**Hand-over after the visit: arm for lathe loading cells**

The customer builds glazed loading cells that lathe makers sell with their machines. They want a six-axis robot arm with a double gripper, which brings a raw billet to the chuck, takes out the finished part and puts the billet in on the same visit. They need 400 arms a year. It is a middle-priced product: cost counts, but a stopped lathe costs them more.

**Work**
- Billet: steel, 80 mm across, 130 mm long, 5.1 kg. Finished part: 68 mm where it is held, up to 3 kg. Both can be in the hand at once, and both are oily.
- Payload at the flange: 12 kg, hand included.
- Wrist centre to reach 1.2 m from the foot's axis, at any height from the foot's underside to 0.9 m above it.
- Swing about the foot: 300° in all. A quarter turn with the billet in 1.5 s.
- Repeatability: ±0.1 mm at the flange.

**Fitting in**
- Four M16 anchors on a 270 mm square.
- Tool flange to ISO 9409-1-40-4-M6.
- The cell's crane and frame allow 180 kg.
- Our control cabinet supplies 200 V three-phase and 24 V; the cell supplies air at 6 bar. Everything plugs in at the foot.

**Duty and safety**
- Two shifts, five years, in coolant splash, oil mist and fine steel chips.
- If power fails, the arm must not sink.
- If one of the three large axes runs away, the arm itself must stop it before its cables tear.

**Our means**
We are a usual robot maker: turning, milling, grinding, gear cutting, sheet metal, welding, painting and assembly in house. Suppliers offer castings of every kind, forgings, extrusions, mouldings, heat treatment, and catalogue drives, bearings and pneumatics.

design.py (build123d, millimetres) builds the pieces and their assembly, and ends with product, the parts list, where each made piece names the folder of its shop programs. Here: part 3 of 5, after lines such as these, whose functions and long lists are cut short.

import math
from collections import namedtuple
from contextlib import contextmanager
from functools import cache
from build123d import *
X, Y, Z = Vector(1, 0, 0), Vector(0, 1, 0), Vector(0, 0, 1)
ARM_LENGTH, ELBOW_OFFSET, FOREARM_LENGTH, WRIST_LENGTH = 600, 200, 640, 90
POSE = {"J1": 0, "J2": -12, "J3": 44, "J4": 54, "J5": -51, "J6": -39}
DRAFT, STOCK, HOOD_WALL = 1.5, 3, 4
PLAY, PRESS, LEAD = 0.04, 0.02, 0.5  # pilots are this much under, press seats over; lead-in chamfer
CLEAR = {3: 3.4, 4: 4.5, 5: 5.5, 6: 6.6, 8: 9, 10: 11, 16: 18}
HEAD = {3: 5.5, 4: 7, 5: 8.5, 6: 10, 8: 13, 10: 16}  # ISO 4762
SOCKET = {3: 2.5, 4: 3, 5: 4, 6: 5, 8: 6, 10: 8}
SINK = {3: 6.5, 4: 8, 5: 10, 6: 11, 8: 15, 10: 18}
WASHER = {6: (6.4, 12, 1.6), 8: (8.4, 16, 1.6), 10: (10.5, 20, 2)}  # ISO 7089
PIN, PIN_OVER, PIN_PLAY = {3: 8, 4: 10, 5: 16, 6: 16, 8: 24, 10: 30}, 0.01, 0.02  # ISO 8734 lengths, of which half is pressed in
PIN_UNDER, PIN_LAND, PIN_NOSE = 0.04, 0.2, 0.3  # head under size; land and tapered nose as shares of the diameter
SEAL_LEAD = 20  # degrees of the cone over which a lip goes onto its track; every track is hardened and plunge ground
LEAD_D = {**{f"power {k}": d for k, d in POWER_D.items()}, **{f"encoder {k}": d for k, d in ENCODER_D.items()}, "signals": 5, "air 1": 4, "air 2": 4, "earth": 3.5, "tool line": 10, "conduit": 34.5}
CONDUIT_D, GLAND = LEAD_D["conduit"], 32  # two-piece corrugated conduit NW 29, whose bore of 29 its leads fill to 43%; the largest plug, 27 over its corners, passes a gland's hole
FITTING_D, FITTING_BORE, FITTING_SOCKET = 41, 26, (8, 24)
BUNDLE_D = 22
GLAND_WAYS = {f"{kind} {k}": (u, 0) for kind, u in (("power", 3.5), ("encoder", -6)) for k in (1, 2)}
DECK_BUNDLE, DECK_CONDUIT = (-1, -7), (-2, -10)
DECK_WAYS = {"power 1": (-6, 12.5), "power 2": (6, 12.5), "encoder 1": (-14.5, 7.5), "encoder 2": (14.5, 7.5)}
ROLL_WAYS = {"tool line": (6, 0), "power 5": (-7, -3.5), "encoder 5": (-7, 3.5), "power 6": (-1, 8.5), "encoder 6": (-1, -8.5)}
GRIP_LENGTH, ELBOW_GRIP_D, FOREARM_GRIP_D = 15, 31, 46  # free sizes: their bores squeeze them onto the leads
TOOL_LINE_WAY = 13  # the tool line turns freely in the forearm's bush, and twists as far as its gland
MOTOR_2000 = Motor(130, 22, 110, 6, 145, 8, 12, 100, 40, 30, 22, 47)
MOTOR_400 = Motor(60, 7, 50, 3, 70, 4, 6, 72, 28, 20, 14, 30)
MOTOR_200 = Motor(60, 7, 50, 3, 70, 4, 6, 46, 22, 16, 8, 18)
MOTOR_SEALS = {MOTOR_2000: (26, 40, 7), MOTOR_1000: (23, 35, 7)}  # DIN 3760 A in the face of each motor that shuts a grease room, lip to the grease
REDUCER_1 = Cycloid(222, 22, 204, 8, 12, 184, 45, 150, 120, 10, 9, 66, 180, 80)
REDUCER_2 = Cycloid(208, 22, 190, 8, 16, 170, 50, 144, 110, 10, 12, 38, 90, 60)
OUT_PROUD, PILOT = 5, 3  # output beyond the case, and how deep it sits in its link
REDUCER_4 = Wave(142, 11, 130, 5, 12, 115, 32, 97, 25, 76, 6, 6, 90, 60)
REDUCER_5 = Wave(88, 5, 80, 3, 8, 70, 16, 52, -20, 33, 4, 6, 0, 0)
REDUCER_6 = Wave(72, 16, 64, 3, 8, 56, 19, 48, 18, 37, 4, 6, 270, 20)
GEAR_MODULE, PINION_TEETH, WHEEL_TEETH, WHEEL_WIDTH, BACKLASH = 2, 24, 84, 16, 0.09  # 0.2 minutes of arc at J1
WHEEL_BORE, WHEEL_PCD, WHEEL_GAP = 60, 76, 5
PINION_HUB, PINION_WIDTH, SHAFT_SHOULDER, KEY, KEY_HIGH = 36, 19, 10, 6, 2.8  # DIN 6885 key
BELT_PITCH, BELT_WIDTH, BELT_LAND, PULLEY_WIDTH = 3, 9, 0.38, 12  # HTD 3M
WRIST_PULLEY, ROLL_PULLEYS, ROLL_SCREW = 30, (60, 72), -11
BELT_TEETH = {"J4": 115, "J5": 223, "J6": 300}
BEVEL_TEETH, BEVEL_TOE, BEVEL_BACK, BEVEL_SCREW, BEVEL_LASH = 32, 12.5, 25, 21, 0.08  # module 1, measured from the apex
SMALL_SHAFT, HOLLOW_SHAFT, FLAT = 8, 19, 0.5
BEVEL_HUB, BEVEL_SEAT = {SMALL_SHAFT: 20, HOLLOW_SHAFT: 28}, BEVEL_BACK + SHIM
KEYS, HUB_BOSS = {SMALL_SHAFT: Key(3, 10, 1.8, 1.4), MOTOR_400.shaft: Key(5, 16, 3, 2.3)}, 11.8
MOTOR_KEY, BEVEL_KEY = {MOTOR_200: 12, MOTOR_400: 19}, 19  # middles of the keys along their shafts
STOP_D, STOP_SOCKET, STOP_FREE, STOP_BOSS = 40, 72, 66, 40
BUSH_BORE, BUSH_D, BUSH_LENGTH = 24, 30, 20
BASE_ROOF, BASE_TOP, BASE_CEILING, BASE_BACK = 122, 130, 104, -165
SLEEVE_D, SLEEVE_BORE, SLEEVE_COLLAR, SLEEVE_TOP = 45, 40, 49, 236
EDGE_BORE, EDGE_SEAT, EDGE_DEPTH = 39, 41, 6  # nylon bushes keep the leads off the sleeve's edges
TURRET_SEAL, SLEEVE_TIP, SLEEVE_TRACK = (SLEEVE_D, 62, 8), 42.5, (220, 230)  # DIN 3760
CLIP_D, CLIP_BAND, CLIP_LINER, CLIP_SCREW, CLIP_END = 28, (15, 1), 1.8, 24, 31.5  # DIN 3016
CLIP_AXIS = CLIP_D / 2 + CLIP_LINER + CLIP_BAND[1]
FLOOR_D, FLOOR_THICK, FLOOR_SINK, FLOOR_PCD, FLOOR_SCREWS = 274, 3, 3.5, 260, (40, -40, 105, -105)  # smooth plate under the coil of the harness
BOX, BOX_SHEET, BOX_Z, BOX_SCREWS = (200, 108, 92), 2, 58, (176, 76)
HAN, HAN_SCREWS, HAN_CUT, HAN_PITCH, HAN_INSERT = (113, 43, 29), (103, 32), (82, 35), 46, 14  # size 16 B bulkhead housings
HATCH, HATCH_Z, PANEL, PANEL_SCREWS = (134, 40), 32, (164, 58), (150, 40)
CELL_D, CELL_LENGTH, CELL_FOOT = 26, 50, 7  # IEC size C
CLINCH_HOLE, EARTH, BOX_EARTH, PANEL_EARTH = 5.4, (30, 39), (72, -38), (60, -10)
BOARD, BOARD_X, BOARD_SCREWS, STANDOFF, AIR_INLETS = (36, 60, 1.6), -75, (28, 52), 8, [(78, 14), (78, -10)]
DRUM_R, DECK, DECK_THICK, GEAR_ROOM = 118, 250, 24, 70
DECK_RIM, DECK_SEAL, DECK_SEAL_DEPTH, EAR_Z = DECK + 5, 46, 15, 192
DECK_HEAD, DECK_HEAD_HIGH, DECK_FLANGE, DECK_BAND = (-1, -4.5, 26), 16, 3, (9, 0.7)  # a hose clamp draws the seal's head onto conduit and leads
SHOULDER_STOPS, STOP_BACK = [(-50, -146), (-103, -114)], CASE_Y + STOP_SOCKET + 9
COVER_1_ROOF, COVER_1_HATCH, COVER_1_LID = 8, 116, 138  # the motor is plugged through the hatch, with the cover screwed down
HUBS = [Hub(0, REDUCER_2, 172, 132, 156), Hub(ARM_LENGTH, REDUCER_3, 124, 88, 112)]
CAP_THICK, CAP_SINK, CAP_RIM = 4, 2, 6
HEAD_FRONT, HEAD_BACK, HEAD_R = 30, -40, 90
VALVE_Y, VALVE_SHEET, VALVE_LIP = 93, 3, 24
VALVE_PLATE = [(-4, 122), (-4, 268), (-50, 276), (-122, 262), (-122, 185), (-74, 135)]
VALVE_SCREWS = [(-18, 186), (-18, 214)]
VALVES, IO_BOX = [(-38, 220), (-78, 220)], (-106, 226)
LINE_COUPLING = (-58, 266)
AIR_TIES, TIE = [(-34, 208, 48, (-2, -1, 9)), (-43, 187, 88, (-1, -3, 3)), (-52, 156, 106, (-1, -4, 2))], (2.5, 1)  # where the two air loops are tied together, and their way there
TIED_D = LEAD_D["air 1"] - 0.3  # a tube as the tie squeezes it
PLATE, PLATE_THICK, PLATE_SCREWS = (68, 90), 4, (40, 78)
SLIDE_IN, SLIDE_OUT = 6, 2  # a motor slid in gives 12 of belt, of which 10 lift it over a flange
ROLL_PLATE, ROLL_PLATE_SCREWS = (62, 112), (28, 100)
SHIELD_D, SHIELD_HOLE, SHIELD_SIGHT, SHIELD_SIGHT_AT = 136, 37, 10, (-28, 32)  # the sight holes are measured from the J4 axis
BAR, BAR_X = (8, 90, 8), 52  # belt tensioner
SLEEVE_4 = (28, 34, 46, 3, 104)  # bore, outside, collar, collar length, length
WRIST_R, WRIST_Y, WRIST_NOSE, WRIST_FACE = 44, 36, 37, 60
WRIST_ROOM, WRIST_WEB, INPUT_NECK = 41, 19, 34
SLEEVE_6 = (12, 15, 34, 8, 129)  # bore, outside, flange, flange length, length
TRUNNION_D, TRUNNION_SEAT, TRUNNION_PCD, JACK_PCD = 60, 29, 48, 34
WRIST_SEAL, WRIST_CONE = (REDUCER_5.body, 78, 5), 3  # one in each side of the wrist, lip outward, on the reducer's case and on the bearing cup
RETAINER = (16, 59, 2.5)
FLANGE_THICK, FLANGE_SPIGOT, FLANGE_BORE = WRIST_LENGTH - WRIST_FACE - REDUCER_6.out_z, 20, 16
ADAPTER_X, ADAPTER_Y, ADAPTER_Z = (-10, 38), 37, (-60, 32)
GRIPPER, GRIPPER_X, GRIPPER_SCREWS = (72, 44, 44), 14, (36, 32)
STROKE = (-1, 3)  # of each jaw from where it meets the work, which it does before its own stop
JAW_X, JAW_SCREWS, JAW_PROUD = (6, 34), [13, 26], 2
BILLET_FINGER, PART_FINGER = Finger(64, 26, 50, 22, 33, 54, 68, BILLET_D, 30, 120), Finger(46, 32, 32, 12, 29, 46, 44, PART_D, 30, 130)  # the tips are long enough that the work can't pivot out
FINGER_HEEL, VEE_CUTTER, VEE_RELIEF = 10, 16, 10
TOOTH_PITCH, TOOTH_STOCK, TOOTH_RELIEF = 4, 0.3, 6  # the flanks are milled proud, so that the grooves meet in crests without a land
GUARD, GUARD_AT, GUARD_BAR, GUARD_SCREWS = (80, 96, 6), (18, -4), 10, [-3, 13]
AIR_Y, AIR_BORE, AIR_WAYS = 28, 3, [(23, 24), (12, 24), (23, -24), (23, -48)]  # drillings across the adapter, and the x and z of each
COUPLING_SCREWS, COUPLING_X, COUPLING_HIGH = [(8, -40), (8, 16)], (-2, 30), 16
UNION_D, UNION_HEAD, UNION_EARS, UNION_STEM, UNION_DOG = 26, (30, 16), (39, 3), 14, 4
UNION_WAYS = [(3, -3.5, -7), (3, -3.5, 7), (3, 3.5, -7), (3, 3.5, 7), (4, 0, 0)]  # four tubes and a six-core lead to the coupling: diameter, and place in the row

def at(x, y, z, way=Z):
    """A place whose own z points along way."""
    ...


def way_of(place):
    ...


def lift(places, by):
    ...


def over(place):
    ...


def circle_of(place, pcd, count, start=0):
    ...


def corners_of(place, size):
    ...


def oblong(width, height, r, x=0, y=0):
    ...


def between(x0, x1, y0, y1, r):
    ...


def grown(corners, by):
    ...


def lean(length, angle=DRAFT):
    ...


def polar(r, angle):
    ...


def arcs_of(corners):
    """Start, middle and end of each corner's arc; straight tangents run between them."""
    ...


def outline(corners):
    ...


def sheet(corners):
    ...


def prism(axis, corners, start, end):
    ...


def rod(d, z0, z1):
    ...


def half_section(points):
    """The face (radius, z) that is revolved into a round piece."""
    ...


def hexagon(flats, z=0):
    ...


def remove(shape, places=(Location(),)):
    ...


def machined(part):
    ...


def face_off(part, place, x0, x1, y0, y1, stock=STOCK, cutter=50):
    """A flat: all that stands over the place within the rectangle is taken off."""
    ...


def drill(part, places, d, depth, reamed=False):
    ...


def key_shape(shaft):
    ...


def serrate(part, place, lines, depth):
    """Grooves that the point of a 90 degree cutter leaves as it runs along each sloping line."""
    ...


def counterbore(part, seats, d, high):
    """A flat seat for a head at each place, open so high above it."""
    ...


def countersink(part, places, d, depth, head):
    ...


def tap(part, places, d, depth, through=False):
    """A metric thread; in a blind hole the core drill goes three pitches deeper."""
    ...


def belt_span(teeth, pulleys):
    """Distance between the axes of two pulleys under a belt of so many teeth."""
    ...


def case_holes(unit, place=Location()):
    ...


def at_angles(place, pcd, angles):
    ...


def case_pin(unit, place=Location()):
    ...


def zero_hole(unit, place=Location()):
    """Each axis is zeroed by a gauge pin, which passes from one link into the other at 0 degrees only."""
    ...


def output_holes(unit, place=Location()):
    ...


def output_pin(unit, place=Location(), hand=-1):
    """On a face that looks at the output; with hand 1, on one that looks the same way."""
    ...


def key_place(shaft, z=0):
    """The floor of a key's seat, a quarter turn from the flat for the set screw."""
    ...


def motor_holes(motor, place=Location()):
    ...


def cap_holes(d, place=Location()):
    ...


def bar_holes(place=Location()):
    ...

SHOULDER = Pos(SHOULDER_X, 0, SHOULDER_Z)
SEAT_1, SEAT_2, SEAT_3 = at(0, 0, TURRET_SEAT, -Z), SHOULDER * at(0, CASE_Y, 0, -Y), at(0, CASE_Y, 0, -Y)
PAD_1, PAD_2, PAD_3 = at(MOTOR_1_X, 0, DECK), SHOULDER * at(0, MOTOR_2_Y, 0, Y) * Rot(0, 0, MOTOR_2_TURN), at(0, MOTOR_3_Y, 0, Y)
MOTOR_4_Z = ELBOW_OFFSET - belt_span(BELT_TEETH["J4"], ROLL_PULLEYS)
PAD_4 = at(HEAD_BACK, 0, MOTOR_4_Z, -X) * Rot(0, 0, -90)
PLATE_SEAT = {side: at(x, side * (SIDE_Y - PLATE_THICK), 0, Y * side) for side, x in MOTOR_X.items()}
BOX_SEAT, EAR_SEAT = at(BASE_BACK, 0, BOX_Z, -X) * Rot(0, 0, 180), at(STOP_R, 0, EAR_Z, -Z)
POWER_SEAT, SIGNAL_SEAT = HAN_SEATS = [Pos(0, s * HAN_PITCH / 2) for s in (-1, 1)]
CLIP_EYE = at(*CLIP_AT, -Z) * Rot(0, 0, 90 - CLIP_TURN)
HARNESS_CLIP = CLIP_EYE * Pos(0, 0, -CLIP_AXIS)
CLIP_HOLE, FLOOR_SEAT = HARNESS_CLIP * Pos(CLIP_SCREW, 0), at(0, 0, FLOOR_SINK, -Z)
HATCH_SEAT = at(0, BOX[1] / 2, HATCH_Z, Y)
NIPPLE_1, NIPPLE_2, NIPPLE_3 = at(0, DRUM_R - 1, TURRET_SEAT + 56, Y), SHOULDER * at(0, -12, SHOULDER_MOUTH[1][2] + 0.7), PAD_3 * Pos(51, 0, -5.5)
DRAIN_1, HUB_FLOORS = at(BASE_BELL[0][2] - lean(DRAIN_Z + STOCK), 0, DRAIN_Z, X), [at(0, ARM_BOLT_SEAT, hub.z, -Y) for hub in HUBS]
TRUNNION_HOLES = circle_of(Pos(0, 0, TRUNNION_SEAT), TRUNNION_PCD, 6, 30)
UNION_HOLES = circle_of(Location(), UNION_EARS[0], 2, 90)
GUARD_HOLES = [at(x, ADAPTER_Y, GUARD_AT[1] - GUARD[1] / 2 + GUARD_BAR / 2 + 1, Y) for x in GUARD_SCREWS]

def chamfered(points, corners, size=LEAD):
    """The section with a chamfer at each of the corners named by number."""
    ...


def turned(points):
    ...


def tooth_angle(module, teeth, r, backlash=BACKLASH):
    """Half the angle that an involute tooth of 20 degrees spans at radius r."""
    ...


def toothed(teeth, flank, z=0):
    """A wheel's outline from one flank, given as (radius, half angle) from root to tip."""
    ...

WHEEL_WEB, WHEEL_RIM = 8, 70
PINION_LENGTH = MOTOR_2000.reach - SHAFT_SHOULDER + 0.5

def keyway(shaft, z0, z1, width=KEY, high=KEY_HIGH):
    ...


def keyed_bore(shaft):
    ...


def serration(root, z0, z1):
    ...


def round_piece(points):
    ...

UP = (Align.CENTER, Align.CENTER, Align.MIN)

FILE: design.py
def finger(size, teeth=False):
    """A stepped finger with a vee that centres the work; x runs out from the gripper's axis."""
    reach, heel, slant = size.width / 2 + 12, size.base + FINGER_HEEL, math.radians(90 - size.vee / 2)
    apex, floor, corner = size.work / 2 / math.cos(slant), size.high - size.grip, VEE_CUTTER / 2 * (1 - math.tan(slant))
    with BuildPart() as jaw:
        with Locations(((JAW_X[0] + size.end) / 2, 0, 0)):
            Box(size.end - JAW_X[0], size.width, size.high, align=UP)
        if size.stem < size.width:
            for s in (1, -1):
                face_off(jaw, at(0, s * (size.stem / 2 + 11), heel, -Z), JAW_X[0] - 22, size.end + 12, -11, 11, heel, 20)
        face_off(jaw, at(0, 0, size.base), JAW_X[0] - 4, size.inner, -reach, reach, size.high - size.base, 20)
        if size.outer < size.end:
            face_off(jaw, at(0, 0, heel - LEAD), size.outer, size.outer + 21, -reach, reach, size.high - heel + LEAD, 20)  # it passes the side steps, so that no fin is left between them
        if teeth:  # the teeth run out into a relief
            counterbore(jaw, [at(apex - 2, 0, floor)], VEE_RELIEF, size.grip)
        for s in (1, -1):
            face_off(jaw, at(apex - TOOTH_STOCK * teeth, 0, floor) * Rot(0, 0, s * math.degrees(slant)), -VEE_CUTTER - 1, 0, *sorted((-s * corner, s * (reach + 4))), size.grip, VEE_CUTTER)
        if teeth:
            face_off(jaw, at(size.inner + TOOTH_RELIEF, 0, floor, -X), -reach, reach, -TOOTH_RELIEF, 0, TOOTH_RELIEF, TOOTH_RELIEF - 1)  # no plain flank is left under the teeth
            rows, depth = range(floor + TOOTH_RELIEF, size.high + 1, TOOTH_PITCH), TOOTH_PITCH / 2 * math.sqrt(1 - math.tan(slant) ** 2)
            serrate(jaw, at(apex + depth, 0, 0, -X), [[Vector(s * y, -z, y * math.tan(slant)) for y in (size.width / 2 + 2, 2)] for z in rows for s in (1, -1)], depth)
        counterbore(jaw, [at(x, 0, 6) for x in JAW_SCREWS], SINK[5], floor - 6)
        drill(jaw, [at(x, 0, 6) for x in JAW_SCREWS], CLEAR[5], 6)
    return machined(jaw)


@cache
def make_billet_finger():
    return finger(BILLET_FINGER, teeth=True)


@cache
def make_part_finger():
    return finger(PART_FINGER)


@cache
def make_tension_bar():
    with BuildPart() as bar:
        Box(*BAR, align=UP)
        drill(bar, bar_holes(Pos(0, 0, BAR[2])), CLEAR[4], BAR[2])
        tap(bar, [at(BAR[0] / 2, 0, BAR[2] / 2, X)], 4, BAR[0], through=True)
    return machined(bar)


# ======== Sheet pieces

def pierce(places, d, thick):
    remove(rod(d, -thick - 1, thick + 1), places)


def motor_plate(size, screws, shield_x=0):
    with BuildPart() as plate:
        with BuildSketch():
            RectangleRounded(*size, 10)
            if shield_x:
                with Locations((shield_x, 0)):
                    Circle(SHIELD_D / 2)
                    Rectangle(shield_x, size[1], align=(Align.MAX, Align.CENTER))
                    SlotCenterToCenter(2 * SLIDE_OUT, SHIELD_HOLE, mode=Mode.SUBTRACT)  # clears the sleeve wherever the taut belt sets the plate
                    with Locations(*[(SHIELD_SIGHT_AT[0], s * SHIELD_SIGHT_AT[1]) for s in (1, -1)]):
                        Circle(SHIELD_SIGHT / 2, mode=Mode.SUBTRACT)
            Circle(MOTOR_200.pilot / 2 + 0.15, mode=Mode.SUBTRACT)
            with Locations(((SLIDE_OUT - SLIDE_IN) / 2, 0)), GridLocations(*screws, 2, 2):
                SlotCenterToCenter(SLIDE_IN + SLIDE_OUT, CLEAR[4], mode=Mode.SUBTRACT)
        extrude(amount=PLATE_THICK)
        tap(plate, motor_holes(MOTOR_200, Pos(0, 0, PLATE_THICK)), 4, PLATE_THICK, through=True)
    return machined(plate)


@cache
def make_wrist_motor_plate():
    return motor_plate(PLATE, PLATE_SCREWS)


@cache
def make_roll_motor_plate():
    return motor_plate(ROLL_PLATE, ROLL_PLATE_SCREWS, ELBOW_OFFSET - MOTOR_4_Z)


def round_cap(d, hole=0):
    with BuildPart() as cap:
        Cylinder(d / 2, CAP_THICK, align=UP)
        pierce(cap_holes(d), CLEAR[4], CAP_THICK)
        if hole:
            tap(cap, [Pos(0, 0, CAP_THICK)], hole, CAP_THICK, through=True)
    return machined(cap) if hole else cap.part


@cache
def make_shoulder_cap():
    return round_cap(HUBS[0].cap)


@cache
def make_elbow_cap():
    return round_cap(HUBS[1].cap, GLAND)


@cache
def make_motor_cover_lid():
    return round_cap(COVER_1_LID)


@cache
def make_base_floor():
    with BuildPart() as floor:
        Cylinder(FLOOR_D / 2, FLOOR_THICK, align=UP)
        countersink(floor, at_angles(Pos(0, 0, FLOOR_THICK), FLOOR_PCD, FLOOR_SCREWS), CLEAR[4], FLOOR_THICK, 9)  # ISO 10642 M4
    return machined(floor)


@cache
def make_bearing_retainer():
    inside, outside, thick = RETAINER
    with BuildPart() as retainer:
        Cylinder(outside / 2, thick, align=UP)
        pierce([Location()], inside, thick)
        countersink(retainer, lift(TRUNNION_HOLES, thick - TRUNNION_SEAT), CLEAR[3], thick, 6.8)  # ISO 10642 M3
    return machined(retainer)


BOX_BEND, BOX_GAP = 2 * BOX_SHEET, 0.3  # outer bend radius, gap at the corners; these and the reliefs are welded shut before painting, the beads are left off
BOX_FLOOR_HOLES = [(corners_of(Location(), BOX_SCREWS) + [Pos(BOX_EARTH)], CLEAR[5]), (corners_of(Pos(BOARD_X, 0), BOARD_SCREWS), CLEAR[3]), ([Pos(inlet) for inlet in AIR_INLETS], 12.5)]
HAN_HOLES = [hole for seat in HAN_SEATS for hole in corners_of(seat, HAN_SCREWS)]


@cache
def make_connector_box():
    wide, high, deep = BOX
    floor = Pos(0, 0, deep)
    with BuildPart() as box:
        for plane, across, along in ((Plane.XZ, wide, high), (Plane.YZ, high, wide)):
            with BuildSketch(plane):
                RectangleRounded(across, 2 * deep, BOX_BEND)
                RectangleRounded(across - 2 * BOX_SHEET, 2 * (deep - BOX_SHEET), BOX_BEND - BOX_SHEET, mode=Mode.SUBTRACT)
                split(bisect_by=Plane.ZX)
            extrude(amount=along / 2 - BOX_BEND, both=True)
            with BuildSketch(plane):  # the walls widen past the bends to close the corners
                with GridLocations(across - BOX_SHEET, 0, 2, 1):
                    Rectangle(BOX_SHEET, deep - BOX_BEND - BOX_SHEET, align=(Align.CENTER, Align.MIN))
            extrude(amount=along / 2 - BOX_SHEET - BOX_GAP, both=True)
        for holes, d in BOX_FLOOR_HOLES:
            pierce([floor * hole for hole in holes], d, BOX_SHEET)
        remove(prism("z", oblong(*HAN_CUT, 2), -3, 1), [floor * seat for seat in HAN_SEATS])
        remove(prism("z", oblong(*HATCH, 4), -3, 1), [HATCH_SEAT])
        drill(box, [floor * hole for hole in HAN_HOLES] + corners_of(HATCH_SEAT, PANEL_SCREWS), CLINCH_HOLE, BOX_SHEET)
    return machined(box)


CELL_HOLES = [Pos(s * (CELL_LENGTH / 2 + 1), 0) for s in (1, -1)]


@cache
def make_battery_panel():
    with BuildPart() as panel:
        extrude(sheet(oblong(*PANEL, 5)), BOX_SHEET)
        pierce(corners_of(Location(), PANEL_SCREWS) + CELL_HOLES, CLEAR[4], BOX_SHEET)
        pierce([Pos(PANEL_EARTH)], CLEAR[5], BOX_SHEET)
    return panel.part


@cache
def make_battery_board():
    with BuildPart() as board:
        Box(*BOARD, align=UP)
        pierce(corners_of(Location(), BOARD_SCREWS), 3.2, BOARD[2])
    return board.part


VALVE_HOLES = [Pos(9, -20), Pos(-9, 20)]
VALVE_WAYS, IO_SOCKETS = [Pos(0, 22), Pos(-8, -8), Pos(8, -8)], [Pos(0, y) for y in (-18, -6, 6, 18)]  # supply, open, shut
LINE_HOLES, LINE_PLACE = [Pos(-10, 0), Pos(10, 0)], at(LINE_COUPLING[0], VALVE_Y + VALVE_SHEET, LINE_COUPLING[1], Y)
IO_HOLES, IO_TRUNK, LINE_SOCKETS = [Pos(0, -29), Pos(0, 29)], at(0, 49, 9, Y), [Pos(0, y, 23) for y in (-4, 4)]
VALVE_PLACES, IO_PLACE = [at(x, VALVE_Y + VALVE_SHEET, z, Y) for x, z in VALVES], at(IO_BOX[0], VALVE_Y + VALVE_SHEET, IO_BOX[1], Y)


@cache
def make_valve_bracket():
    (edge, low), (_, high) = VALVE_PLATE[:2]
    with BuildPart() as bracket:
        with BuildSketch(Plane.XZ.offset(-VALVE_Y)) as plate:
            Polygon(*VALVE_PLATE, align=None)
            fillet([v for v in plate.vertices() if v.X < edge - 1], 8)
        extrude(amount=VALVE_SHEET, dir=Y)
        with BuildSketch(Plane((edge, VALVE_Y + 2 * VALVE_SHEET, low))):  # stiffening lip
            Circle(2 * VALVE_SHEET)
            Circle(VALVE_SHEET, mode=Mode.SUBTRACT)
            Rectangle(VALVE_LIP, VALVE_LIP, align=(Align.MIN, Align.MAX), mode=Mode.INTERSECT)
            with Locations((VALVE_SHEET, 0)):
                Rectangle(VALVE_SHEET, VALVE_LIP - 2 * VALVE_SHEET, align=Align.MIN)
        extrude(amount=high - low)
        pierce([at(x, VALVE_Y, z, Y) for x, z in VALVE_SCREWS], CLEAR[6], VALVE_SHEET)
        tap(bracket, [place * hole for place in VALVE_PLACES for hole in VALVE_HOLES] + [IO_PLACE * hole for hole in IO_HOLES] + [LINE_PLACE * hole for hole in LINE_HOLES], 3, VALVE_SHEET, through=True)
    return machined(bracket)


@cache
def make_gripper_guard():
    with BuildPart() as guard:
        with BuildSketch(Plane.XZ.offset(-ADAPTER_Y)):
            with Locations(GUARD_AT):
                RectangleRounded(*GUARD[:2], 6)
                RectangleRounded(GUARD[0] - 2 * GUARD_BAR, GUARD[1] - 2 * GUARD_BAR - 4, 4, mode=Mode.SUBTRACT)
        extrude(amount=GUARD[2], dir=Y)
        drill(guard, lift(GUARD_HOLES, GUARD[2]), CLEAR[4], GUARD[2])
    return machined(guard)


# ======== Bought parts, to their catalogue sizes

@cache
def make_cap_screw(d, length):  # ISO 4762
    with BuildPart() as screw:
        turned(chamfered([(0, -length), (d / 2, -length), (d / 2, 0), (HEAD[d] / 2, 0), (HEAD[d] / 2, d), (0, d)], (1, 4), d / 10))
        extrude(hexagon(SOCKET[d], d), -0.55 * d, dir=Z, mode=Mode.SUBTRACT)
    return screw.part


@cache
def make_button_screw(d, length):  # ISO 7380
    with BuildPart() as screw:
        turned([(0, -length), (d / 2, -length), (d / 2, 0), (0.95 * d, 0), (0.95 * d, 0.08 * d), (0.8 * d, 0.3 * d), (0.4 * d, 0.55 * d), (0, 0.55 * d)])
        extrude(hexagon(SOCKET[d - 1], 0.55 * d), -0.35 * d, dir=Z, mode=Mode.SUBTRACT)
    return screw.part


@cache
def make_flat_screw(d, length):  # ISO 10642
    with BuildPart() as screw:
        turned([(0, -length), (d / 2, -length), (d / 2, -0.62 * d), (1.12 * d, 0), (0, 0)])
        extrude(hexagon((d + 1) / 2), -0.4 * d, dir=Z, mode=Mode.SUBTRACT)
    return screw.part


@cache
def make_set_screw(d, length):  # ISO 4026
    with BuildPart() as screw:
        turned(chamfered([(0, -length), (d / 2, -length), (d / 2, 0), (0, 0)], (1,), d / 8))
        extrude(hexagon(d / 2), -d / 2, dir=Z, mode=Mode.SUBTRACT)
    return screw.part


@cache
def make_tension_screw():  # ISO 4017 M4 x 30
    with BuildPart() as screw:
        extrude(hexagon(7), 2.8, dir=Z)
        add(rod(4, -30, 0))
    return screw.part


@cache
def make_nut(d, flats, high):
    with BuildPart() as nut:
        extrude(hexagon(flats), high, dir=Z)
        Hole(d / 2)
    return nut.part


@cache
def make_ring(inside, outside, high):
    return round_piece([(inside / 2, 0), (outside / 2, 0), (outside / 2, high), (inside / 2, high)])


@cache
def make_bearing_ring(size, outer):
    inside, outside, wide = size
    split_r = inside / 2 + (outside - inside) / 6
    race = [(split_r + rise + 0.02 * outer, wide * share) for rise, share in ((0, 0), (0, 0.3), (0.8, 0.5), (0, 0.7), (0, 1))]
    return round_piece([(outside / 2, 0), (outside / 2, wide), *race[::-1]] if outer else [(inside / 2, 0), *race, (inside / 2, wide)])


@cache
def make_o_ring(inside, cord=2):
    with BuildPart() as ring:
        Torus((inside + cord) / 2, cord / 2)
    return ring.part


@cache
def make_shaft_seal(shaft, outside, wide):  # DIN 3760 A
    r, rim, wall = shaft / 2, (outside + PRESS) / 2, min((outside - shaft) / 8, 2)
    return round_piece([(r + 0.75 * wall, 0), (rim, 0), (rim, wide), (rim - wall, wide), (rim - wall, wall), (r + 1.5 * wall, wall), (r + 1.5 * wall, wide - wall / 2), (r + wall / 2, wide - wall / 2),
                        (r, wide - 1.1 * wall), (r, wide - 1.4 * wall), (r + 0.75 * wall, wall)])


@cache
def make_motor_case(m):
    with BuildPart() as case:
        extrude(sheet(oblong(m.square, m.square, m.corner)), -m.flange)
        with BuildSketch():
            Rectangle(m.square, m.square)
            Rectangle(m.pcd - HEAD[m.screw] - 3, m.pcd - HEAD[m.screw] - 3, rotation=45, mode=Mode.INTERSECT)
        extrude(amount=-m.case)
        turned(chamfered([(0, 0), ((m.pilot - PLAY) / 2, 0), ((m.pilot - PLAY) / 2, m.boss), (0, m.boss)], (2,)))
        pierce(motor_holes(m), CLEAR[m.screw], m.flange)
        remove(rod(m.shaft + 4, -m.case, m.boss) + rod(m.square / 2 + 1, 8 - m.case, -m.flange))
        if m in MOTOR_SEALS:
            _, outside, wide = MOTOR_SEALS[m]
            remove(rod(outside, m.boss - wide, m.boss))
    return case.part


@cache
def make_motor_rotor(m):
    keyed = m.shaft > 14
    with BuildPart() as rotor:
        turned(chamfered([(0, 0), ((m.shaft - 0.02) / 2, 0), ((m.shaft - 0.02) / 2, m.reach), (0, m.reach)], (2,)))
        add(rod(m.shaft + 4 - PLAY, -m.case - m.brake - 5, SHAFT_SHOULDER if keyed else m.boss))
        add(rod(m.square / 2, 8.1 - m.case, -m.flange - 0.1))  # magnets
        add(rod(0.6 * m.square, -m.case - 6, -m.case - 2))  # brake disc
        add(rod(0.35 * m.square, -m.case - m.brake - 6, -m.case - m.brake - 5))  # code disc
        if keyed:
            add(Solid.make_box(m.shaft / 2 + 2.5, KEY - 0.02, m.reach - SHAFT_SHOULDER - 4, Plane((0, 0.01 - KEY / 2, SHAFT_SHOULDER + 2))))
            remove(rod(6, m.reach - 16, m.reach))
        else:
            remove(Solid.make_box(2, m.shaft, m.reach, Plane((m.shaft / 2 - FLAT, -m.shaft / 2, m.boss + 3))))
            remove(key_shape(m.shaft), [key_place(m.shaft, MOTOR_KEY[m])])
    return rotor.part


@cache
def make_motor_brake(m):
    with BuildPart() as brake:
        add(rod(m.square - 2, -m.case - m.brake, -m.case))
        remove(rod(m.shaft + 5, -m.case - m.brake, -m.case) + rod(0.6 * m.square + 2, -m.case - 6.3, -m.case))
    return brake.part


def plug_places(m):
    """Power and encoder sockets beside the encoder; their plugs point along y."""
    return [at(s * 0.35 * m.square, 0, -m.case - m.brake - m.encoder / 2, Y) for s in (1, -1)]


@cache
def make_motor_encoder(m):
    back = -m.case - m.brake
    with BuildPart() as encoder:
        add(rod(0.48 * m.square, back - m.encoder, back))
        with Locations((0, -0.07 * m.square, back - 0.45 * m.encoder)):
            Box(0.88 * m.square, 0.14 * m.square, 0.9 * m.encoder)
        remove(rod(0.4 * m.square, back - 9, back))
    return encoder.part


@cache
def make_motor_plug(m):
    with BuildPart() as plug:
        extrude(sheet(oblong(0.16 * m.square, 0.65 * m.encoder, 2)), 0.16 * m.square)
    return plug.part


@cache
def make_cycloid_case(u):
    r, ring = u.body / 2 - PLAY, u.out / 2 + 0.01
    with BuildPart() as case:
        turned(chamfered([(ring, -u.depth), (r, -u.depth), (r, 1.6), (r + 2.6, 1.6), (r + 2.6, 0), (u.od / 2, 0), (u.od / 2, u.flange), (ring, u.flange),
                          (ring, u.flange - 6), (ring + 5, u.flange - 6), (ring + 5, 6 - u.depth), (ring, 6 - u.depth)], (1, 6), 1))
        remove(rod(CLEAR[u.screw], 0, u.flange) + rod(HEAD[u.screw] + 1, u.flange - u.screw - 1, u.flange), case_holes(u))
        remove(rod(u.screw + PIN_PLAY, 0, u.flange), case_pin(u) + zero_hole(u))
    return case.part


@cache
def make_cycloid_output(u):
    r, top = (u.out - PLAY) / 2, u.flange + OUT_PROUD
    with BuildPart() as carrier:
        turned(chamfered([(u.bore / 2, 6.05 - u.depth), (r + 5, 6.05 - u.depth), (r + 5, u.flange - 6.05), (r, u.flange - 6.05), (r, top), (u.bore / 2, top)], (4,)))
        remove(rod(u.out_screw, top - 2 * u.out_screw, top), output_holes(u))
        remove(rod(u.out_screw + PIN_PLAY, top - 2 * u.out_screw, top), output_pin(u, hand=1))
        remove(rod(u.bore + 6, 0, 10))
    return carrier.part


def make_turret_reducer_input():
    u = REDUCER_1
    seat = -u.depth - WHEEL_GAP
    with BuildPart() as shaft:
        turned(chamfered([(24, seat - 7), ((WHEEL_BORE - PLAY) / 2, seat - 7), ((WHEEL_BORE - PLAY) / 2, seat), (44, seat), (44, 6 - u.depth), ((u.bore - PLAY) / 2, 6 - u.depth),
                          ((u.bore - PLAY) / 2, u.flange), (24, u.flange)], (1,)))
        add(rod(u.bore + 6 - PLAY, 0.05, 9.95) - rod(48, 0, 10))  # input bearing
        remove(rod(5, seat, seat + 10), circle_of(Location(), WHEEL_PCD, 6))
    return shaft.part


INPUT_GRIP = 48  # length of an input gear beyond the motor's shaft


def make_input_gear(u, m):
    with BuildPart() as gear:
        add(rod(u.bore - 1, SHAFT_SHOULDER, m.reach + INPUT_GRIP))
        remove(rod(m.shaft, 0, m.reach + 0.5) + keyway(m.shaft, 0, m.reach) + rod(CLEAR[6], 0, m.reach + INPUT_GRIP))
    return gear.part


# For each strain wave unit: span of its output, of its wave generator, and the diameter of its input
WAVE_INSIDE = {REDUCER_4: ((2, 25), (-18, -6), 44), REDUCER_5: ((-20, -8), (-7, -1), 12), REDUCER_6: ((3, 18), (-12, -4), 22)}
WAVE_DOWEL = {REDUCER_4: 6, REDUCER_5: 4, REDUCER_6: 3}


@cache
def make_wave_case(u):
    (z0, z1), cam, shaft = WAVE_INSIDE[u]
    with BuildPart() as case:
        turned(chamfered([(0, -u.depth), ((u.body - PLAY) / 2, -u.depth), ((u.body - PLAY) / 2, 0), (u.od / 2, 0), (u.od / 2, u.flange), (0, u.flange)], (1, 4)))
        if u is REDUCER_4:
            add(rod(u.body, 0, u.out_z - 4))
        else:
            remove(rod(HEAD[u.screw] + 0.5, u.flange - u.screw, u.flange), case_holes(u))
        if u is REDUCER_5:  # lead-in for the wrist's seal
            revolve(half_section([(u.body / 2 - lean(WRIST_CONE, SEAL_LEAD), -u.depth), (u.body / 2, -u.depth), (u.body / 2, WRIST_CONE - u.depth)]), Axis.Z, mode=Mode.SUBTRACT)
        if u is REDUCER_6:
            add(rod(INPUT_NECK, BEVEL_SEAT + 1 - WRIST_FACE, 0))
        remove(rod(CLEAR[u.screw], 0, u.flange), case_holes(u))
        remove(rod(u.screw + PIN_PLAY, 0, u.flange), case_pin(u) + zero_hole(u) * (u is not REDUCER_5))
        remove(rod(u.out + 0.02, z0 - 0.05, z1 + 0.05) + rod(u.out + 4, (z0 + z1) / 2 - 1, (z0 + z1) / 2 + 3) + rod(shaft + PLAY, -60, z1 if u.out_z > 0 else 10) + rod(0.7 * u.body, *cam))
    return case.part


@cache
def make_wave_output(u):
    (z0, z1), _, shaft = WAVE_INSIDE[u]
    with BuildPart() as output:
        turned(chamfered([(0, z0), ((u.out - PLAY) / 2, z0), ((u.out - PLAY) / 2, z1), (0, z1)], (1, 2)))
        add(rod(u.out + 4 - PLAY, (z0 + z1) / 2 - 0.95, (z0 + z1) / 2 + 2.95))  # crossed rollers
        remove(rod(u.out_screw, u.out_z - 12, u.out_z + 12), output_holes(u))
        remove(rod(WAVE_DOWEL[u] + PIN_PLAY, u.out_z - 9, u.out_z + 9), output_pin(u, hand=1))
        if u is REDUCER_4:
            Hole(SLEEVE_4[1] / 2 + 0.1)
        else:  # pilot bearing of the input
            remove(rod(shaft + PLAY, -14, 8))
        if u is REDUCER_6:
            remove(rod(FLANGE_SPIGOT, z1 - PILOT, z1))
            Hole(SLEEVE_6[1] / 2 + 0.1)
    return output.part


ROLL_INPUT_END, ROLL_INPUT_D, ROLL_INPUT_PCD, ROLL_BELT_X = -40, 54, 45, -22


@cache
def make_wave_input(u):
    _, cam, shaft = WAVE_INSIDE[u]
    with BuildPart() as generator:
        add(rod(0.7 * u.body - 0.2, cam[0] + 0.05, cam[1] - 0.05))
        if u is REDUCER_4:
            add(rod(shaft, ROLL_INPUT_END, 1) + rod(ROLL_INPUT_D - PLAY, ROLL_INPUT_END, -u.depth - 0.5))
            remove(rod(4, ROLL_INPUT_END, -u.depth - 0.5), circle_of(Location(), ROLL_INPUT_PCD, 6))
            Hole(18)
        elif u is REDUCER_5:
            add(rod(SMALL_SHAFT - 0.02, u.flange, MOTOR_200.reach) + rod(shaft, -13.5, u.flange))
            remove(Solid.make_box(2, SMALL_SHAFT, MOTOR_200.reach, Plane((SMALL_SHAFT / 2 - FLAT, -SMALL_SHAFT / 2, u.flange))))
            remove(key_shape(SMALL_SHAFT), [key_place(SMALL_SHAFT, MOTOR_KEY[MOTOR_200])])
        else:
            add(serration(HOLLOW_SHAFT + PRESS, BEVEL_TOE - WRIST_FACE, BEVEL_SEAT - WRIST_FACE) + rod(shaft, BEVEL_SEAT - WRIST_FACE, 7.5))
            Hole(SLEEVE_6[1] / 2 + 0.4)
    return generator.part


def pulley_rim(teeth, flanged=True):
    r, half = teeth * BELT_PITCH / math.tau - BELT_LAND, PULLEY_WIDTH / 2
    groove = [(0, -1), (-1.25, -0.6), (-1.25, 0.6), (0, 1)]
    extrude(Face(Wire.make_polygon([polar(r + dr, math.tau * k / teeth + s / r) for k in range(teeth) for dr, s in groove])), half, both=True)
    if flanged:
        add([rod(2 * r + 4, z, z + 1) for z in (-half, half - 1)])


@cache
def make_wrist_pulley():
    with BuildPart() as pulley:
        pulley_rim(WRIST_PULLEY)
        add(rod(HUB_BOSS, -PULLEY_WIDTH / 2 - 1, 0))
        keyed_bore(SMALL_SHAFT)
        remove(rod(4, 0, 20), [at(0, 0, 0, X)])
    return pulley.part


def make_roll_motor_pulley():
    with BuildPart() as pulley:
        pulley_rim(ROLL_PULLEYS[0], flanged=False)
        add(rod(28, -16, 0))
        keyed_bore(MOTOR_400.shaft)
        remove(rod(4, 0, 20), [at(0, 0, ROLL_SCREW, X)])
    return pulley.part


def make_roll_pulley():
    seat = HEAD_FRONT + ROLL_INPUT_END - ROLL_BELT_X
    with BuildPart() as pulley:
        pulley_rim(ROLL_PULLEYS[1])
        add(rod(62, 0, seat + PILOT))
        remove(rod(ROLL_INPUT_D, seat, seat + PILOT) + rod(36, -10, seat))
        pierce(circle_of(Location(), ROLL_INPUT_PCD, 6), CLEAR[4], seat)
    return pulley.part


def make_belt(axis, pulleys):
    line = [(0, 0, pulleys[0] * BELT_PITCH / math.tau), (belt_span(BELT_TEETH[axis], pulleys), 0, pulleys[1] * BELT_PITCH / math.tau)]
    arcs, edges = arcs_of(grown(line, -BELT_LAND)), []
    for a, b in zip(arcs, arcs[::-1]):
        along = (b[0] - a[2]).normalized()
        teeth = [a[2] + along * (k * BELT_PITCH + s) + Z.cross(along) * h for k in range(4, int((b[0] - a[2]).length / BELT_PITCH) - 3) for s, h in ((-1, 0), (-0.45, 1.15), (0.45, 1.15), (1, 0))]
        edges += [Edge.make_three_point_arc(*a), *Wire.make_polygon([a[2], *teeth, b[0]], close=False).edges()]
    with BuildPart() as belt:
        add(Pos(0, 0, -BELT_WIDTH / 2) * Solid.extrude(Face(outline(grown(line, 0.8)), [Wire(edges)]), Z * BELT_WIDTH))
    return belt.part


@cache
def make_bevel_gear(shaft):
    r, slant, back_teeth = BEVEL_TEETH / 2, math.sqrt(0.5), BEVEL_TEETH * math.sqrt(2)
    flank = [((r + h * slant) / (r - h * slant), tooth_angle(1, back_teeth, back_teeth / 2 + h, BEVEL_LASH) / slant) for h in (-1.25, -0.6, 0, 0.5, 1)]
    blank = [(0, BEVEL_TOE), (BEVEL_TOE - 1.4, BEVEL_TOE), (BEVEL_TOE + 0.6, BEVEL_TOE - 2), (r + 1.5, r - 1.5), (r - 2, r + 2), (0, r + 2)]
    with BuildPart() as gear:
        loft([toothed(BEVEL_TEETH, [(z * share, a) for share, a in flank], z) for z in (BEVEL_TOE - 2.5, r + 2)], ruled=True)
        revolve(half_section(blank), Axis.Z, mode=Mode.INTERSECT)
        add(rod(BEVEL_HUB[shaft] - 0.2, r + 1, BEVEL_BACK - 1) + rod(max(shaft + 3, HUB_BOSS), r + 1, BEVEL_BACK))
        if shaft in KEYS:
            keyed_bore(shaft)
            remove(rod(4, 0, r), [at(0, 0, BEVEL_SCREW, X)])
        else:
            remove(serration(shaft, 0, BEVEL_BACK))
    return gear.part


def lead_holes(ways):
    for name, spot in ways.items():
        pierce([Pos(spot)], LEAD_D[name], 20)


@cache
def make_gland(d, *leads):
    with BuildPart() as gland:
        turned(chamfered([(0, -6), (d / 2, -6), (d / 2, 0), (d / 2 + 1.8, 0), (d / 2 + 1.8, 18), (0, 18)], (4,), 2))
        extrude(hexagon(d + 4), 5, dir=Z)
        lead_holes({name: GLAND_WAYS.get(name, (0, 0)) for name in leads})
    return gland.part


@cache
def make_conduit_gland():
    floor, top = FITTING_SOCKET
    with BuildPart() as fitting:
        turned(chamfered([(0, -6), (GLAND / 2, -6), (GLAND / 2, 5), (FITTING_D / 2, 5), (FITTING_D / 2, top), (0, top)], (3, 4), 1.5))
        extrude(hexagon(GLAND + 4), 5, dir=Z)
        remove(rod(FITTING_BORE, -6, floor) + rod(CONDUIT_D, floor, top))
    return fitting.part


def make_harness_clip():
    (wide, thick), eye = CLIP_BAND, at(0, 0, CLIP_AXIS, Y)
    with BuildPart() as clip:
        extrude(sheet(between(0, CLIP_END, -wide / 2, wide / 2, 2)), 2 * thick)  # both legs, drawn together by the screw
        add(eye * rod(2 * CLIP_AXIS - 0.02, -wide / 2, wide / 2))
        remove(rod(CLIP_D + 2 * CLIP_LINER, -wide, wide), [eye])
        pierce([Pos(CLIP_SCREW, 0)], WASHER[6][0], 2 * thick)
    return clip.part


def make_deck_clamp():  # DIN 3017
    (wide, thick), r = DECK_BAND, DECK_HEAD[2] - 0.5
    with BuildPart() as clamp:
        Cylinder(r + thick, wide, align=UP)
        add(at(r + wide / 2, 0, wide / 2, Y) * (rod(wide, -8, 8) + Solid.extrude(hexagon(7, -13), Z * 5)))  # worm and its head
        Hole(r)
    return clamp.part


def make_grommet(hole, ways):
    r, wall = hole / 2, HOOD_WALL
    with BuildPart() as grommet:
        turned([(0, -wall - 1.6), (r, -wall - 1.6), (r + 0.6, -wall - 0.4), (r, -wall - 0.4), (r, 0.05), (r + 2, 0.05), (r + 1.5, 2), (0, 2)])
        lead_holes(ways)
    return grommet.part


def grip_section(outside, inside=0):
    return chamfered([(inside / 2, -GRIP_LENGTH), (outside / 2, -GRIP_LENGTH), (outside / 2, 0), (inside / 2, 0)], (1,), 1.5)


def make_elbow_cable_grip():
    return round_piece(grip_section(ELBOW_GRIP_D, BUNDLE_D))


def make_forearm_cable_grip():
    with BuildPart() as grip:
        turned(grip_section(FOREARM_GRIP_D))
        lead_holes(ROLL_WAYS)
        pierce([Pos(ROLL_WAYS["tool line"])], TOOL_LINE_WAY, GRIP_LENGTH)
    return grip.part

def make_deck_seal():
    r = DECK_SEAL / 2 + 1  # its free size: the bore squeezes it by 2 mm across
    with BuildPart() as seal:
        turned(chamfered([(0, -DECK_SEAL_DEPTH), (r, -DECK_SEAL_DEPTH), (r, 0), (r + 2, 0), (r + 2, DECK_FLANGE), (0, DECK_FLANGE)], (1, 4), 1))
        extrude(sheet([DECK_HEAD]), DECK_HEAD_HIGH)
        remove(rod(CONDUIT_D, DECK_FLANGE, DECK_HEAD_HIGH), [Pos(DECK_CONDUIT)])
        pierce([Pos(DECK_BUNDLE)], BUNDLE_D, DECK_SEAL_DEPTH)
        lead_holes(DECK_WAYS)
    return seal.part


@cache
def make_edge_bush():
    seat, tip = EDGE_SEAT / 2 + 2 * PRESS, SLEEVE_TIP / 2
    with BuildPart() as bush:  # its rim carries on the sleeve's cone
        turned(chamfered([(EDGE_BORE / 2, 1 - EDGE_DEPTH), (seat, 1 - EDGE_DEPTH), (seat, 0), (tip, 0), (tip - lean(2, SEAL_LEAD), 2), (EDGE_BORE / 2, 2)], (1,), 0.3))
        fillet(bush.edges().group_by(Axis.Z)[-1].sort_by(SortBy.RADIUS)[0], 0.9)
    return bush.part


@cache
def make_plug(hole, wall):
    r = hole / 2
    return round_piece([(r - 2, -wall - 2), (r - 0.5, -wall - 2), (r + 0.5, -wall - 0.1), (r, -wall - 0.1), (r, 0), (r + 3, 0), (r + 2, 2), (0, 2.5), (0, 0), (r - 2, 0)])


@cache
def make_grease_nipple():  # DIN 71412 A M6
    with BuildPart() as nipple:
        turned([(0, -5.5), (3, -5.5), (3, 3), (2.2, 5.5), (3.25, 8), (2.2, 10.5), (0, 10.5)])
        extrude(hexagon(7), 3, dir=Z)
    return nipple.part


@cache
def make_drain_plug():  # DIN 908 type, M8
    with BuildPart() as plug:
        add(rod(8, -8, 0) + rod(12, 0, 3))
        extrude(hexagon(4, 3), -4, dir=Z, mode=Mode.SUBTRACT)
    return plug.part


ELBOW_PORT = Pos(18.5, 0, 12) * at(0, 0, 0, X)


@cache
def make_air_elbow(stud=4):
    with BuildPart() as fitting:
        extrude(hexagon(8), 4, dir=Z)
        add(rod(7.6, 0, 12))
        add(rod(5, *sorted((0, -stud))), mode=Mode.ADD if stud > 0 else Mode.SUBTRACT)
        add(ELBOW_PORT * (rod(10.5, -23.5, 0) - rod(4, -12, 0)))
    return fitting.part


@cache
def make_air_inlet():
    with BuildPart() as union:
        extrude(hexagon(17), 5, dir=Z)
        add(rod(12, -14, 14))
        Hole(2)
    return union.part


@cache
def make_clinch_nut():
    return round_piece([(2, -1.4), (CLINCH_HOLE / 2 + PRESS, -1.4), (CLINCH_HOLE / 2 + PRESS, 0), (4, 0), (4, 3.2), (2, 3.2)])


@cache
def make_box_pillar():
    high = BOX[2] - BOX_SHEET
    with BuildPart() as pillar:
        extrude(hexagon(8), high, dir=Z)
        add(rod(5, -8, 0))
        remove(rod(5, high - 10, high))
    return pillar.part


@cache
def make_earth_lug():
    with BuildPart() as lug:
        extrude(sheet([(0, 0, 5), (-12, 0, 2.5)]), 1)
        add(at(-8, 0, 2.6, -X) * rod(5, 0, 8))
        pierce([Location()], 5.3, 1)
    return lug.part


@cache
def make_cell_clip():
    axis = at(0, 0, CELL_FOOT + CELL_D / 2, X)
    with BuildPart() as clip:
        Box(24, 14, CELL_FOOT + 2, align=UP)
        add(axis * rod(CELL_D + 3, -12, 12))
        remove(rod(CELL_D, -12, 12), [axis])
        split(bisect_by=Plane.XY.offset(axis.position.Z + 4.4), keep=Keep.BOTTOM)
        Hole(2)
    return clip.part


def make_base_connector(pins):
    with BuildPart() as housing:
        extrude(sheet(oblong(*HAN[:2], 4)), 4)
        extrude(sheet(oblong(93, HAN[1] - 2, 5)), HAN[2])
        remove(prism("z", oblong(84, 34, 3), 14, HAN[2]))
        extrude(sheet(oblong(HAN_CUT[0] - 3, HAN_CUT[1] - 2, 2)), -HAN_INSERT)  # contact inserts
        for x, d, pitch, columns, rows in pins:
            with Locations((x, 0, 14)), GridLocations(pitch, pitch, columns, rows):
                Cylinder(d / 2, 9, align=UP)
        with Locations((0, 0, 14)), GridLocations(99, 0, 2, 1):  # latches
            Box(8, 20, 24, align=UP)
        pierce(corners_of(Location(), HAN_SCREWS), CLEAR[4], 4)
    return housing.part


@cache
def make_cable_tie():
    wide, thick = TIE
    d = TIED_D
    with BuildPart() as tie:
        with BuildSketch():
            SlotCenterToCenter(d, d + 2 * thick)
            SlotCenterToCenter(d, d, mode=Mode.SUBTRACT)
        extrude(amount=wide / 2, both=True)
        with Locations((0, d + thick / 2)):
            Box(d, d, wide + 2 * thick)
    return tie.part


@cache
def make_valve_body():
    with BuildPart() as valve:
        extrude(sheet(oblong(27, 66, 2, 0, -3)), 17)
        pierce(VALVE_HOLES, CLEAR[3], 18)
        remove(rod(5, 11, 17), VALVE_WAYS)
    return valve.part


@cache
def make_valve_coil():
    with BuildPart() as coil:
        add(prism("z", oblong(22, 32, 3, 0, 46), 0.5, 22))
        add(at(0, 62, 11, Y) * rod(12, 0, 6))
    return coil.part


def make_signal_box():
    with BuildPart() as box:
        extrude(sheet(oblong(26, 70, 5)), 17)
        with Locations(lift(IO_SOCKETS, 17)):  # M8 sockets
            Cylinder(5, 8, align=UP)
        add(IO_TRUNK * rod(14, -15, 0))  # M12 plug
        pierce(IO_HOLES, CLEAR[3], 18)
    return box.part


def make_line_coupling():
    with BuildPart() as coupling:
        extrude(sheet(oblong(30, 16, 3)), 17)
        add([place * rod(7, -6, 0) for place in LINE_SOCKETS])
        pierce(LINE_HOLES, CLEAR[3], 18)
    return coupling.part


def make_tool_coupling():
    with BuildPart() as coupling:
        extrude(sheet(between(*COUPLING_X, AIR_WAYS[-1][1] - 7, AIR_WAYS[0][1] + 7, 3)), COUPLING_HIGH)
        for d, u, v in UNION_WAYS:
            remove(rod(d, -6, 0), [at(COUPLING_X[1], v, COUPLING_HIGH / 2 + u, X)])
        pierce([Pos(screw) for screw in COUPLING_SCREWS], CLEAR[4], COUPLING_HIGH)
    return coupling.part


def union_stem(play=0):
    """The stem with the collar of its bearings."""
    return rod(UNION_STEM - play, -ADAPTER_X[1] - 1, 8 - play) + rod(UNION_STEM + 6 - play, play + 3 - ADAPTER_X[1], 8 - play - ADAPTER_X[1])


def make_union_housing():
    r, high = UNION_HEAD[0] / 2, UNION_HEAD[1]
    with BuildPart() as housing:
        turned(chamfered([(0, -ADAPTER_X[1]), ((UNION_D - PLAY) / 2, -ADAPTER_X[1]), ((UNION_D - PLAY) / 2, 0), (0, 0)], (1,)))
        extrude(sheet([(0, 0, r - 0.5), (3 - r, r - 3, 3), (3 - r, 3 - r, 3)]), high)
        extrude(sheet([(0, s * UNION_EARS[0] / 2, 4) for s in (1, -1)]), UNION_EARS[1])
        pierce(UNION_HOLES, CLEAR[3], UNION_EARS[1])
        remove(union_stem())
        for d, u, v in UNION_WAYS:
            remove(rod(d, -6, 1), [at(-r, v, high / 2 + u, -X)])
    return housing.part


def make_union_stem():
    tail = SLEEVE_6[4] - WRIST_R - WRIST_LENGTH - ADAPTER_X[1] + 0.5
    with BuildPart() as stem:
        add(rod(SLEEVE_6[1], tail - UNION_DOG, tail))
        Box(2 * SLEEVE_6[1], UNION_DOG - PLAY, 4 * ADAPTER_X[1], mode=Mode.INTERSECT)  # dogs
        add(rod(SLEEVE_6[1], tail, -ADAPTER_X[1] - 0.5) + union_stem(PLAY))
        remove(rod(LEAD_D["tool line"] + 1, tail - UNION_DOG, -ADAPTER_X[1]))  # socket of the tool line's plug
    return stem.part


JAW_SWITCH = 26
GRIPPER_PORTS = [at(x, GRIPPER[1] / 2, 21, Y) * Rot(0, 0, turn) for x, turn in ((-8, -120), (8, 124))] + [at(GRIPPER[0] / 2, y, 21, X) * Rot(0, 0, -45) for y in (-8, 8)]  # one pair is used, the other comes plugged


@cache
def make_gripper_body():
    long, wide, high = GRIPPER
    with BuildPart() as gripper:
        Box(long, wide, high, align=UP)
        chamfer(gripper.edges().filter_by(Axis.Z), 3)
        add(rod(16 - PLAY, 0.5 - PILOT, 0))
        for width, z0, z1 in ((20, high - 16, high - 6), (14, high - 6, high)):  # T-guide
            with Locations((0, 0, z0)):
                Box(long, width, z1 - z0, align=UP, mode=Mode.SUBTRACT)
        with Locations((0, 0, high - 22)), GridLocations(28 + sum(STROKE), 0, 2, 1):  # ways of the wedge hooks
            Box(8 + STROKE[1] - STROKE[0], 8.1, 6, align=UP, mode=Mode.SUBTRACT)
        remove(rod(CLEAR[5], 0, high) + rod(9, 22, high), corners_of(Location(), GRIPPER_SCREWS))
        remove(rod(5, -6, 0), GRIPPER_PORTS)
        with Locations((0, wide / 2 + 2, 5)), GridLocations(2 * JAW_SWITCH, 0, 2, 1):  # jaw switches
            Box(6, 4, 18, align=UP)
    return gripper.part


@cache
def make_gripper_jaw():
    high = GRIPPER[2]
    with BuildPart() as jaw:
        for width, z0, z1 in ((20 - PLAY, high - 15.98, high - 6.02), (14 - PLAY, high - 7, high + JAW_PROUD)):
            with Locations((sum(JAW_X) / 2, 0, z0)):
                Box(JAW_X[1] - JAW_X[0], width, z1 - z0, align=UP)
        with Locations((14, 0, high - 21.5)):
            Box(8, 8, 6, align=UP)
        remove(rod(5, high - 10, high + JAW_PROUD), [Pos(x, 0) for x in JAW_SCREWS])
    return jaw.part


@cache
def make_round(d, length, edge):
    return round_piece(chamfered([(0, 0), (d / 2, 0), (d / 2, length), (0, length)], (1, 2), edge))


@cache
def make_key(shaft):  # DIN 6885 A
    key = KEYS[shaft]
    with BuildPart() as piece:
        with BuildSketch():
            SlotOverall(key.length, key.width)
        extrude(amount=key.width)
    return piece.part


def make_dowel(d):
    return make_round(d + PIN_OVER, PIN[d], d / 10)


@cache
def make_diamond_pin(d):
    """Its lands lie across x, which points away from the joint's axis."""
    shank, head, top, land = (d + PIN_OVER) / 2, (d - PIN_UNDER) / 2, PILOT + PIN_NOSE * d, PIN_LAND * d / 2
    with BuildPart() as pin:
        turned(chamfered([(0, -PIN[d] / 2), (shank, -PIN[d] / 2), (shank, 0), (head, 0), (head, PILOT), (head - lean(top - PILOT, 30), top), (0, top)], (1,), d / 10))
        with BuildSketch():
            Circle(d)
            Polygon(*[(s * x, s * y) for s in (1, -1) for x, y in ((land, -d), (land, -0.48 * d), (0.35 * d, 0), (land, 0.48 * d), (land, d))], align=None, mode=Mode.SUBTRACT)
        extrude(amount=top, mode=Mode.SUBTRACT)
    return pin.part



BASE = Rot(0, 0, 180)
TURRET = BASE * Rot(0, 0, POSE["J1"])
ARM = TURRET * SHOULDER * Rot(0, POSE["J2"], 0)
ELBOW = ARM * Pos(0, 0, ARM_LENGTH) * Rot(0, POSE["J3"], 0)
FORE = ELBOW * Pos(0, 0, ELBOW_OFFSET) * Rot(POSE["J4"], 0, 0)
WRIST = FORE * Pos(FOREARM_LENGTH, 0, 0) * Rot(0, POSE["J5"], 0)
TOOL = WRIST * Pos(WRIST_LENGTH, 0, 0) * Rot(POSE["J6"], 0, 0)

# ======== Order of assembly: each copy gets its place, its body and its step

PLACES, BODIES, JOINS, STEPS = {}, {"base": []}, [], [[]]


def copies(name, body, places):
    places = places if isinstance(places, list) else [places]
    names = [f"{name}-{len(PLACES.get(name, [])) + k + 1}" for k in range(len(places))]
    PLACES.setdefault(name, []).extend(places)
    BODIES.setdefault(body, []).extend(names)
    return names


def step(names, way=None, travel=150, **how):
    STEPS[-1].append({"put": names, **({"from": way, "travel": travel} if way is not None and STEPS[-1] else {}), **how})


def fit(name, body, places, way=1, travel=150):
    """Puts copies in: from the side of their own z (1), from the other side (-1), or from the way given."""
    first = places[0] if isinstance(places, list) else places
    names = copies(name, body, places)
    step(names, way if isinstance(way, Vector) else way_of(first) * way, travel)
    return names


def screws(d, length, body, places, grip=0, kind="Screw"):
    return fit(f"{kind} M{d}x{length}", body, lift(places, grip), travel=length + 10)


def along(frame, way):
    return Plane(frame).from_local_coords(way) - frame.position


@contextmanager
def on_bench(name, way, travel=300):
    STEPS.append([])
    yield
    STEPS[-2].append({"group": name, "steps": STEPS[-1]})
    STEPS.pop()
    step(["@" + name], way, travel)


def fit_motor(watts, motor, body, rotor, place):
    names = copies(f"Motor {watts} W stator", body, place) + copies(f"Motor {watts} W rotor", rotor, place * Rot(0, 0, ROTOR_TURN.get(rotor, 0)))
    names += copies(f"Motor {watts} W brake", body, place) + copies(f"Motor {watts} W encoder", body, place)
    names += copies(f"Motor {watts} W plug", body, [place * plug for plug in plug_places(motor)])
    if motor in MOTOR_SEALS:
        names += copies(f"Motor {watts} W shaft seal", body, place * Pos(0, 0, motor.boss - MOTOR_SEALS[motor][2]))
    step(names, -way_of(place), 260)


def fit_bearing(name, housing, body, shaft, place):
    """The inner ring is pressed on its shaft; the outer ring is a sliding fit."""
    names = copies(f"{name} outer ring", housing, place) + copies(f"{name} inner ring", body, place)
    step(names, way_of(place), 60)
    JOINS.append([names[1], shaft, "press"])


def joined(how, host, name, body, places, way=1, travel=30):
    JOINS.extend([copy, host, how] for copy in fit(name, body, places, way, travel))


def clock(d, host, body, places):
    joined("press", host, f"Diamond pin {d}", body, places)


def fit_stop(host, body, place):
    joined("press", host, "Stop pin", body, place, travel=STOP_SOCKET + 10)
    joined("glue", f"Stop pin-{len(PLACES['Stop pin'])}", "Stop bush", body, place * Pos(0, 0, STOP_FREE - BUSH_LENGTH))


def fit_hub(hub, floor, length):
    d = hub.reducer.out_screw
    fit(f"Washer M{d}", "upper arm", output_holes(hub.reducer, ARM * floor))
    screws(d, length, "upper arm", output_holes(hub.reducer, ARM * floor), WASHER[d][2])
    fit("Taper plug", "upper arm", ARM * floor)


def fit_earth_stud(place):
    """A screw through bare sheet, with lug and nut inside."""
    screws(5, 10, "base", [over(place)], BOX_SHEET)
    fit("Earth lug", "base", place, travel=20)
    fit("Earth nut", "base", place * Pos(0, 0, 1), travel=20)


def fit_keyed(name, body, place, shaft, key_z=0, screw_z=0, way=1):
    """A key, the hub over it, and the set screw on the shaft's flat."""
    fit(f"Key {KEYS[shaft].width}x{KEYS[shaft].length}", body, place * key_place(shaft, key_z), travel=8)
    fit(name, body, place, way)
    screws(4, 6, body, [place * at(shaft / 2 - FLAT + 6, 0, screw_z, X)], kind="Set screw")


ROTOR_TURN = {"J1 rotor": 180 / PINION_TEETH}
MOTOR_AT = {1: TURRET * over(PAD_1) * Rot(0, 0, -90), 2: TURRET * over(PAD_2) * Rot(0, 0, 180), 3: ELBOW * over(PAD_3), 4: ELBOW * over(PAD_4 * Pos(0, 0, PLATE_THICK)) * Rot(0, 0, -90),
            5: FORE * PLATE_SEAT[1] * Rot(0, 0, 90), 6: FORE * PLATE_SEAT[-1] * Rot(0, 0, 90)}
BOX_AT = BASE * BOX_SEAT
BOX_FLOOR = BOX_AT * Pos(0, 0, BOX[2])
BOARD_AT = over(BOX_FLOOR * Pos(BOARD_X, 0, -BOX_SHEET - STANDOFF))
PANEL_AT = BOX_AT * HATCH_SEAT
BOX_LUG, PANEL_LUG = over(BOX_FLOOR * Pos(*BOX_EARTH, -BOX_SHEET)) * Rot(0, 0, 50), over(PANEL_AT * Pos(PANEL_EARTH)) * Rot(0, 0, 90)

# Base
fit("Base", "base", BASE)
JOINS.append([*fit("Base cable sleeve", "base", BASE * Pos(0, 0, BASE_CEILING)), "Base-1", "press"])
for end in (at(0, 0, SLEEVE_TOP), at(0, 0, BASE_CEILING, -Z)):
    joined("press", "Base cable sleeve-1", "Edge bush", "base", BASE * end)
fit("Taper plug", "base", BASE * DRAIN_1)
clock(10, "Base-1", "base", output_pin(REDUCER_1, BASE * at(0, 0, BASE_TOP - PILOT)))
fit("Base O-ring", "base", BASE * Pos(0, 0, BASE_TOP - PILOT - 0.8))

# J1: hollow cycloidal reducer, centre gear, and the motor beside the axis
with on_bench("turret", Z):
    seat = TURRET * SEAT_1
    fit("Turret", "turret", TURRET)
    JOINS.append([*fit("Shaft seal", "turret", seat * Pos(0, 0, -GEAR_ROOM - 8.5)), "Turret-1", "press"])
    clock(8, "Turret-1", "turret", case_pin(REDUCER_1, seat))
    clock(8, "Turret-1", "turret", case_pin(REDUCER_2, TURRET * SEAT_2))
    for socket_place in (EAR_SEAT, *(SEAT_2 * Pos(stop) for stop in SHOULDER_STOPS)):
        fit_stop("Turret-1", "turret", TURRET * socket_place)
    with on_bench("J1 reducer", -Z):
        step(copies("J1 reducer case", "turret", seat) + copies("J1 reducer output", "base", seat) + copies("J1 reducer input", "J1 input", seat))
        wheel = over(seat * Pos(0, 0, -REDUCER_1.depth - WHEEL_GAP))
        fit("Centre gear", "J1 input", wheel)
        screws(5, 16, "J1 input", circle_of(wheel, WHEEL_PCD, 6), WHEEL_WEB)
        fit("J1 O-ring", "turret", seat * Pos(0, 0, 0.8), -1)
    screws(8, 30, "turret", case_holes(REDUCER_1, seat), REDUCER_1.flange - 9)
screws(10, 40, "base", output_holes(REDUCER_1, BASE * at(0, 0, BASE_CEILING + 1, -Z)))
step(copies("Harness clip", "base", BASE * HARNESS_CLIP) + copies("Harness clip liner", "base", BASE * CLIP_EYE * at(0, -CLIP_BAND[0] / 2, 0, Y)), -Z, 80)
fit("Washer M6", "base", BASE * CLIP_HOLE * Pos(0, 0, 2 * CLIP_BAND[1]), travel=30)
screws(6, 16, "base", [BASE * CLIP_HOLE], 2 * CLIP_BAND[1] + WASHER[6][2])
fit("Grease nipple", "turret", TURRET * NIPPLE_1)
joined("press", "Turret-1", "Deck seal", "turret", TURRET * at(0, 0, DECK_RIM), travel=20)
joined("clamp", "Deck seal-1", "Deck clamp", "turret", TURRET * at(*DECK_HEAD[:2], DECK_RIM + DECK_FLANGE + 2) * Rot(0, 0, -90), travel=20)
fit("Large motor O-ring", "turret", TURRET * PAD_1 * Pos(0, 0, -0.8))
with on_bench("J1 motor", Z):
    fit_motor(2000, MOTOR_2000, "turret", "J1 rotor", MOTOR_AT[1])
    pinion = MOTOR_AT[1] * Pos(0, 0, SHAFT_SHOULDER) * Rot(0, 0, ROTOR_TURN["J1 rotor"])
    fit("Turret pinion", "J1 rotor", pinion)
    fit("End washer", "J1 rotor", pinion * Pos(0, 0, PINION_LENGTH))
    screws(6, 16, "J1 rotor", [pinion], PINION_LENGTH + 3)
screws(8, 25, "turret", motor_holes(MOTOR_2000, TURRET * PAD_1), MOTOR_2000.flange)

# J2: cycloidal reducer with the motor on its axis
seat = TURRET * SEAT_2
fit("J2 O-ring", "turret", seat * Pos(0, 0, 0.8))
step(copies("J2 reducer case", "turret", seat) + copies("J2 reducer output", "upper arm", ARM * SEAT_3) + copies("J2 input gear", "J2 rotor", MOTOR_AT[2]), way_of(seat))
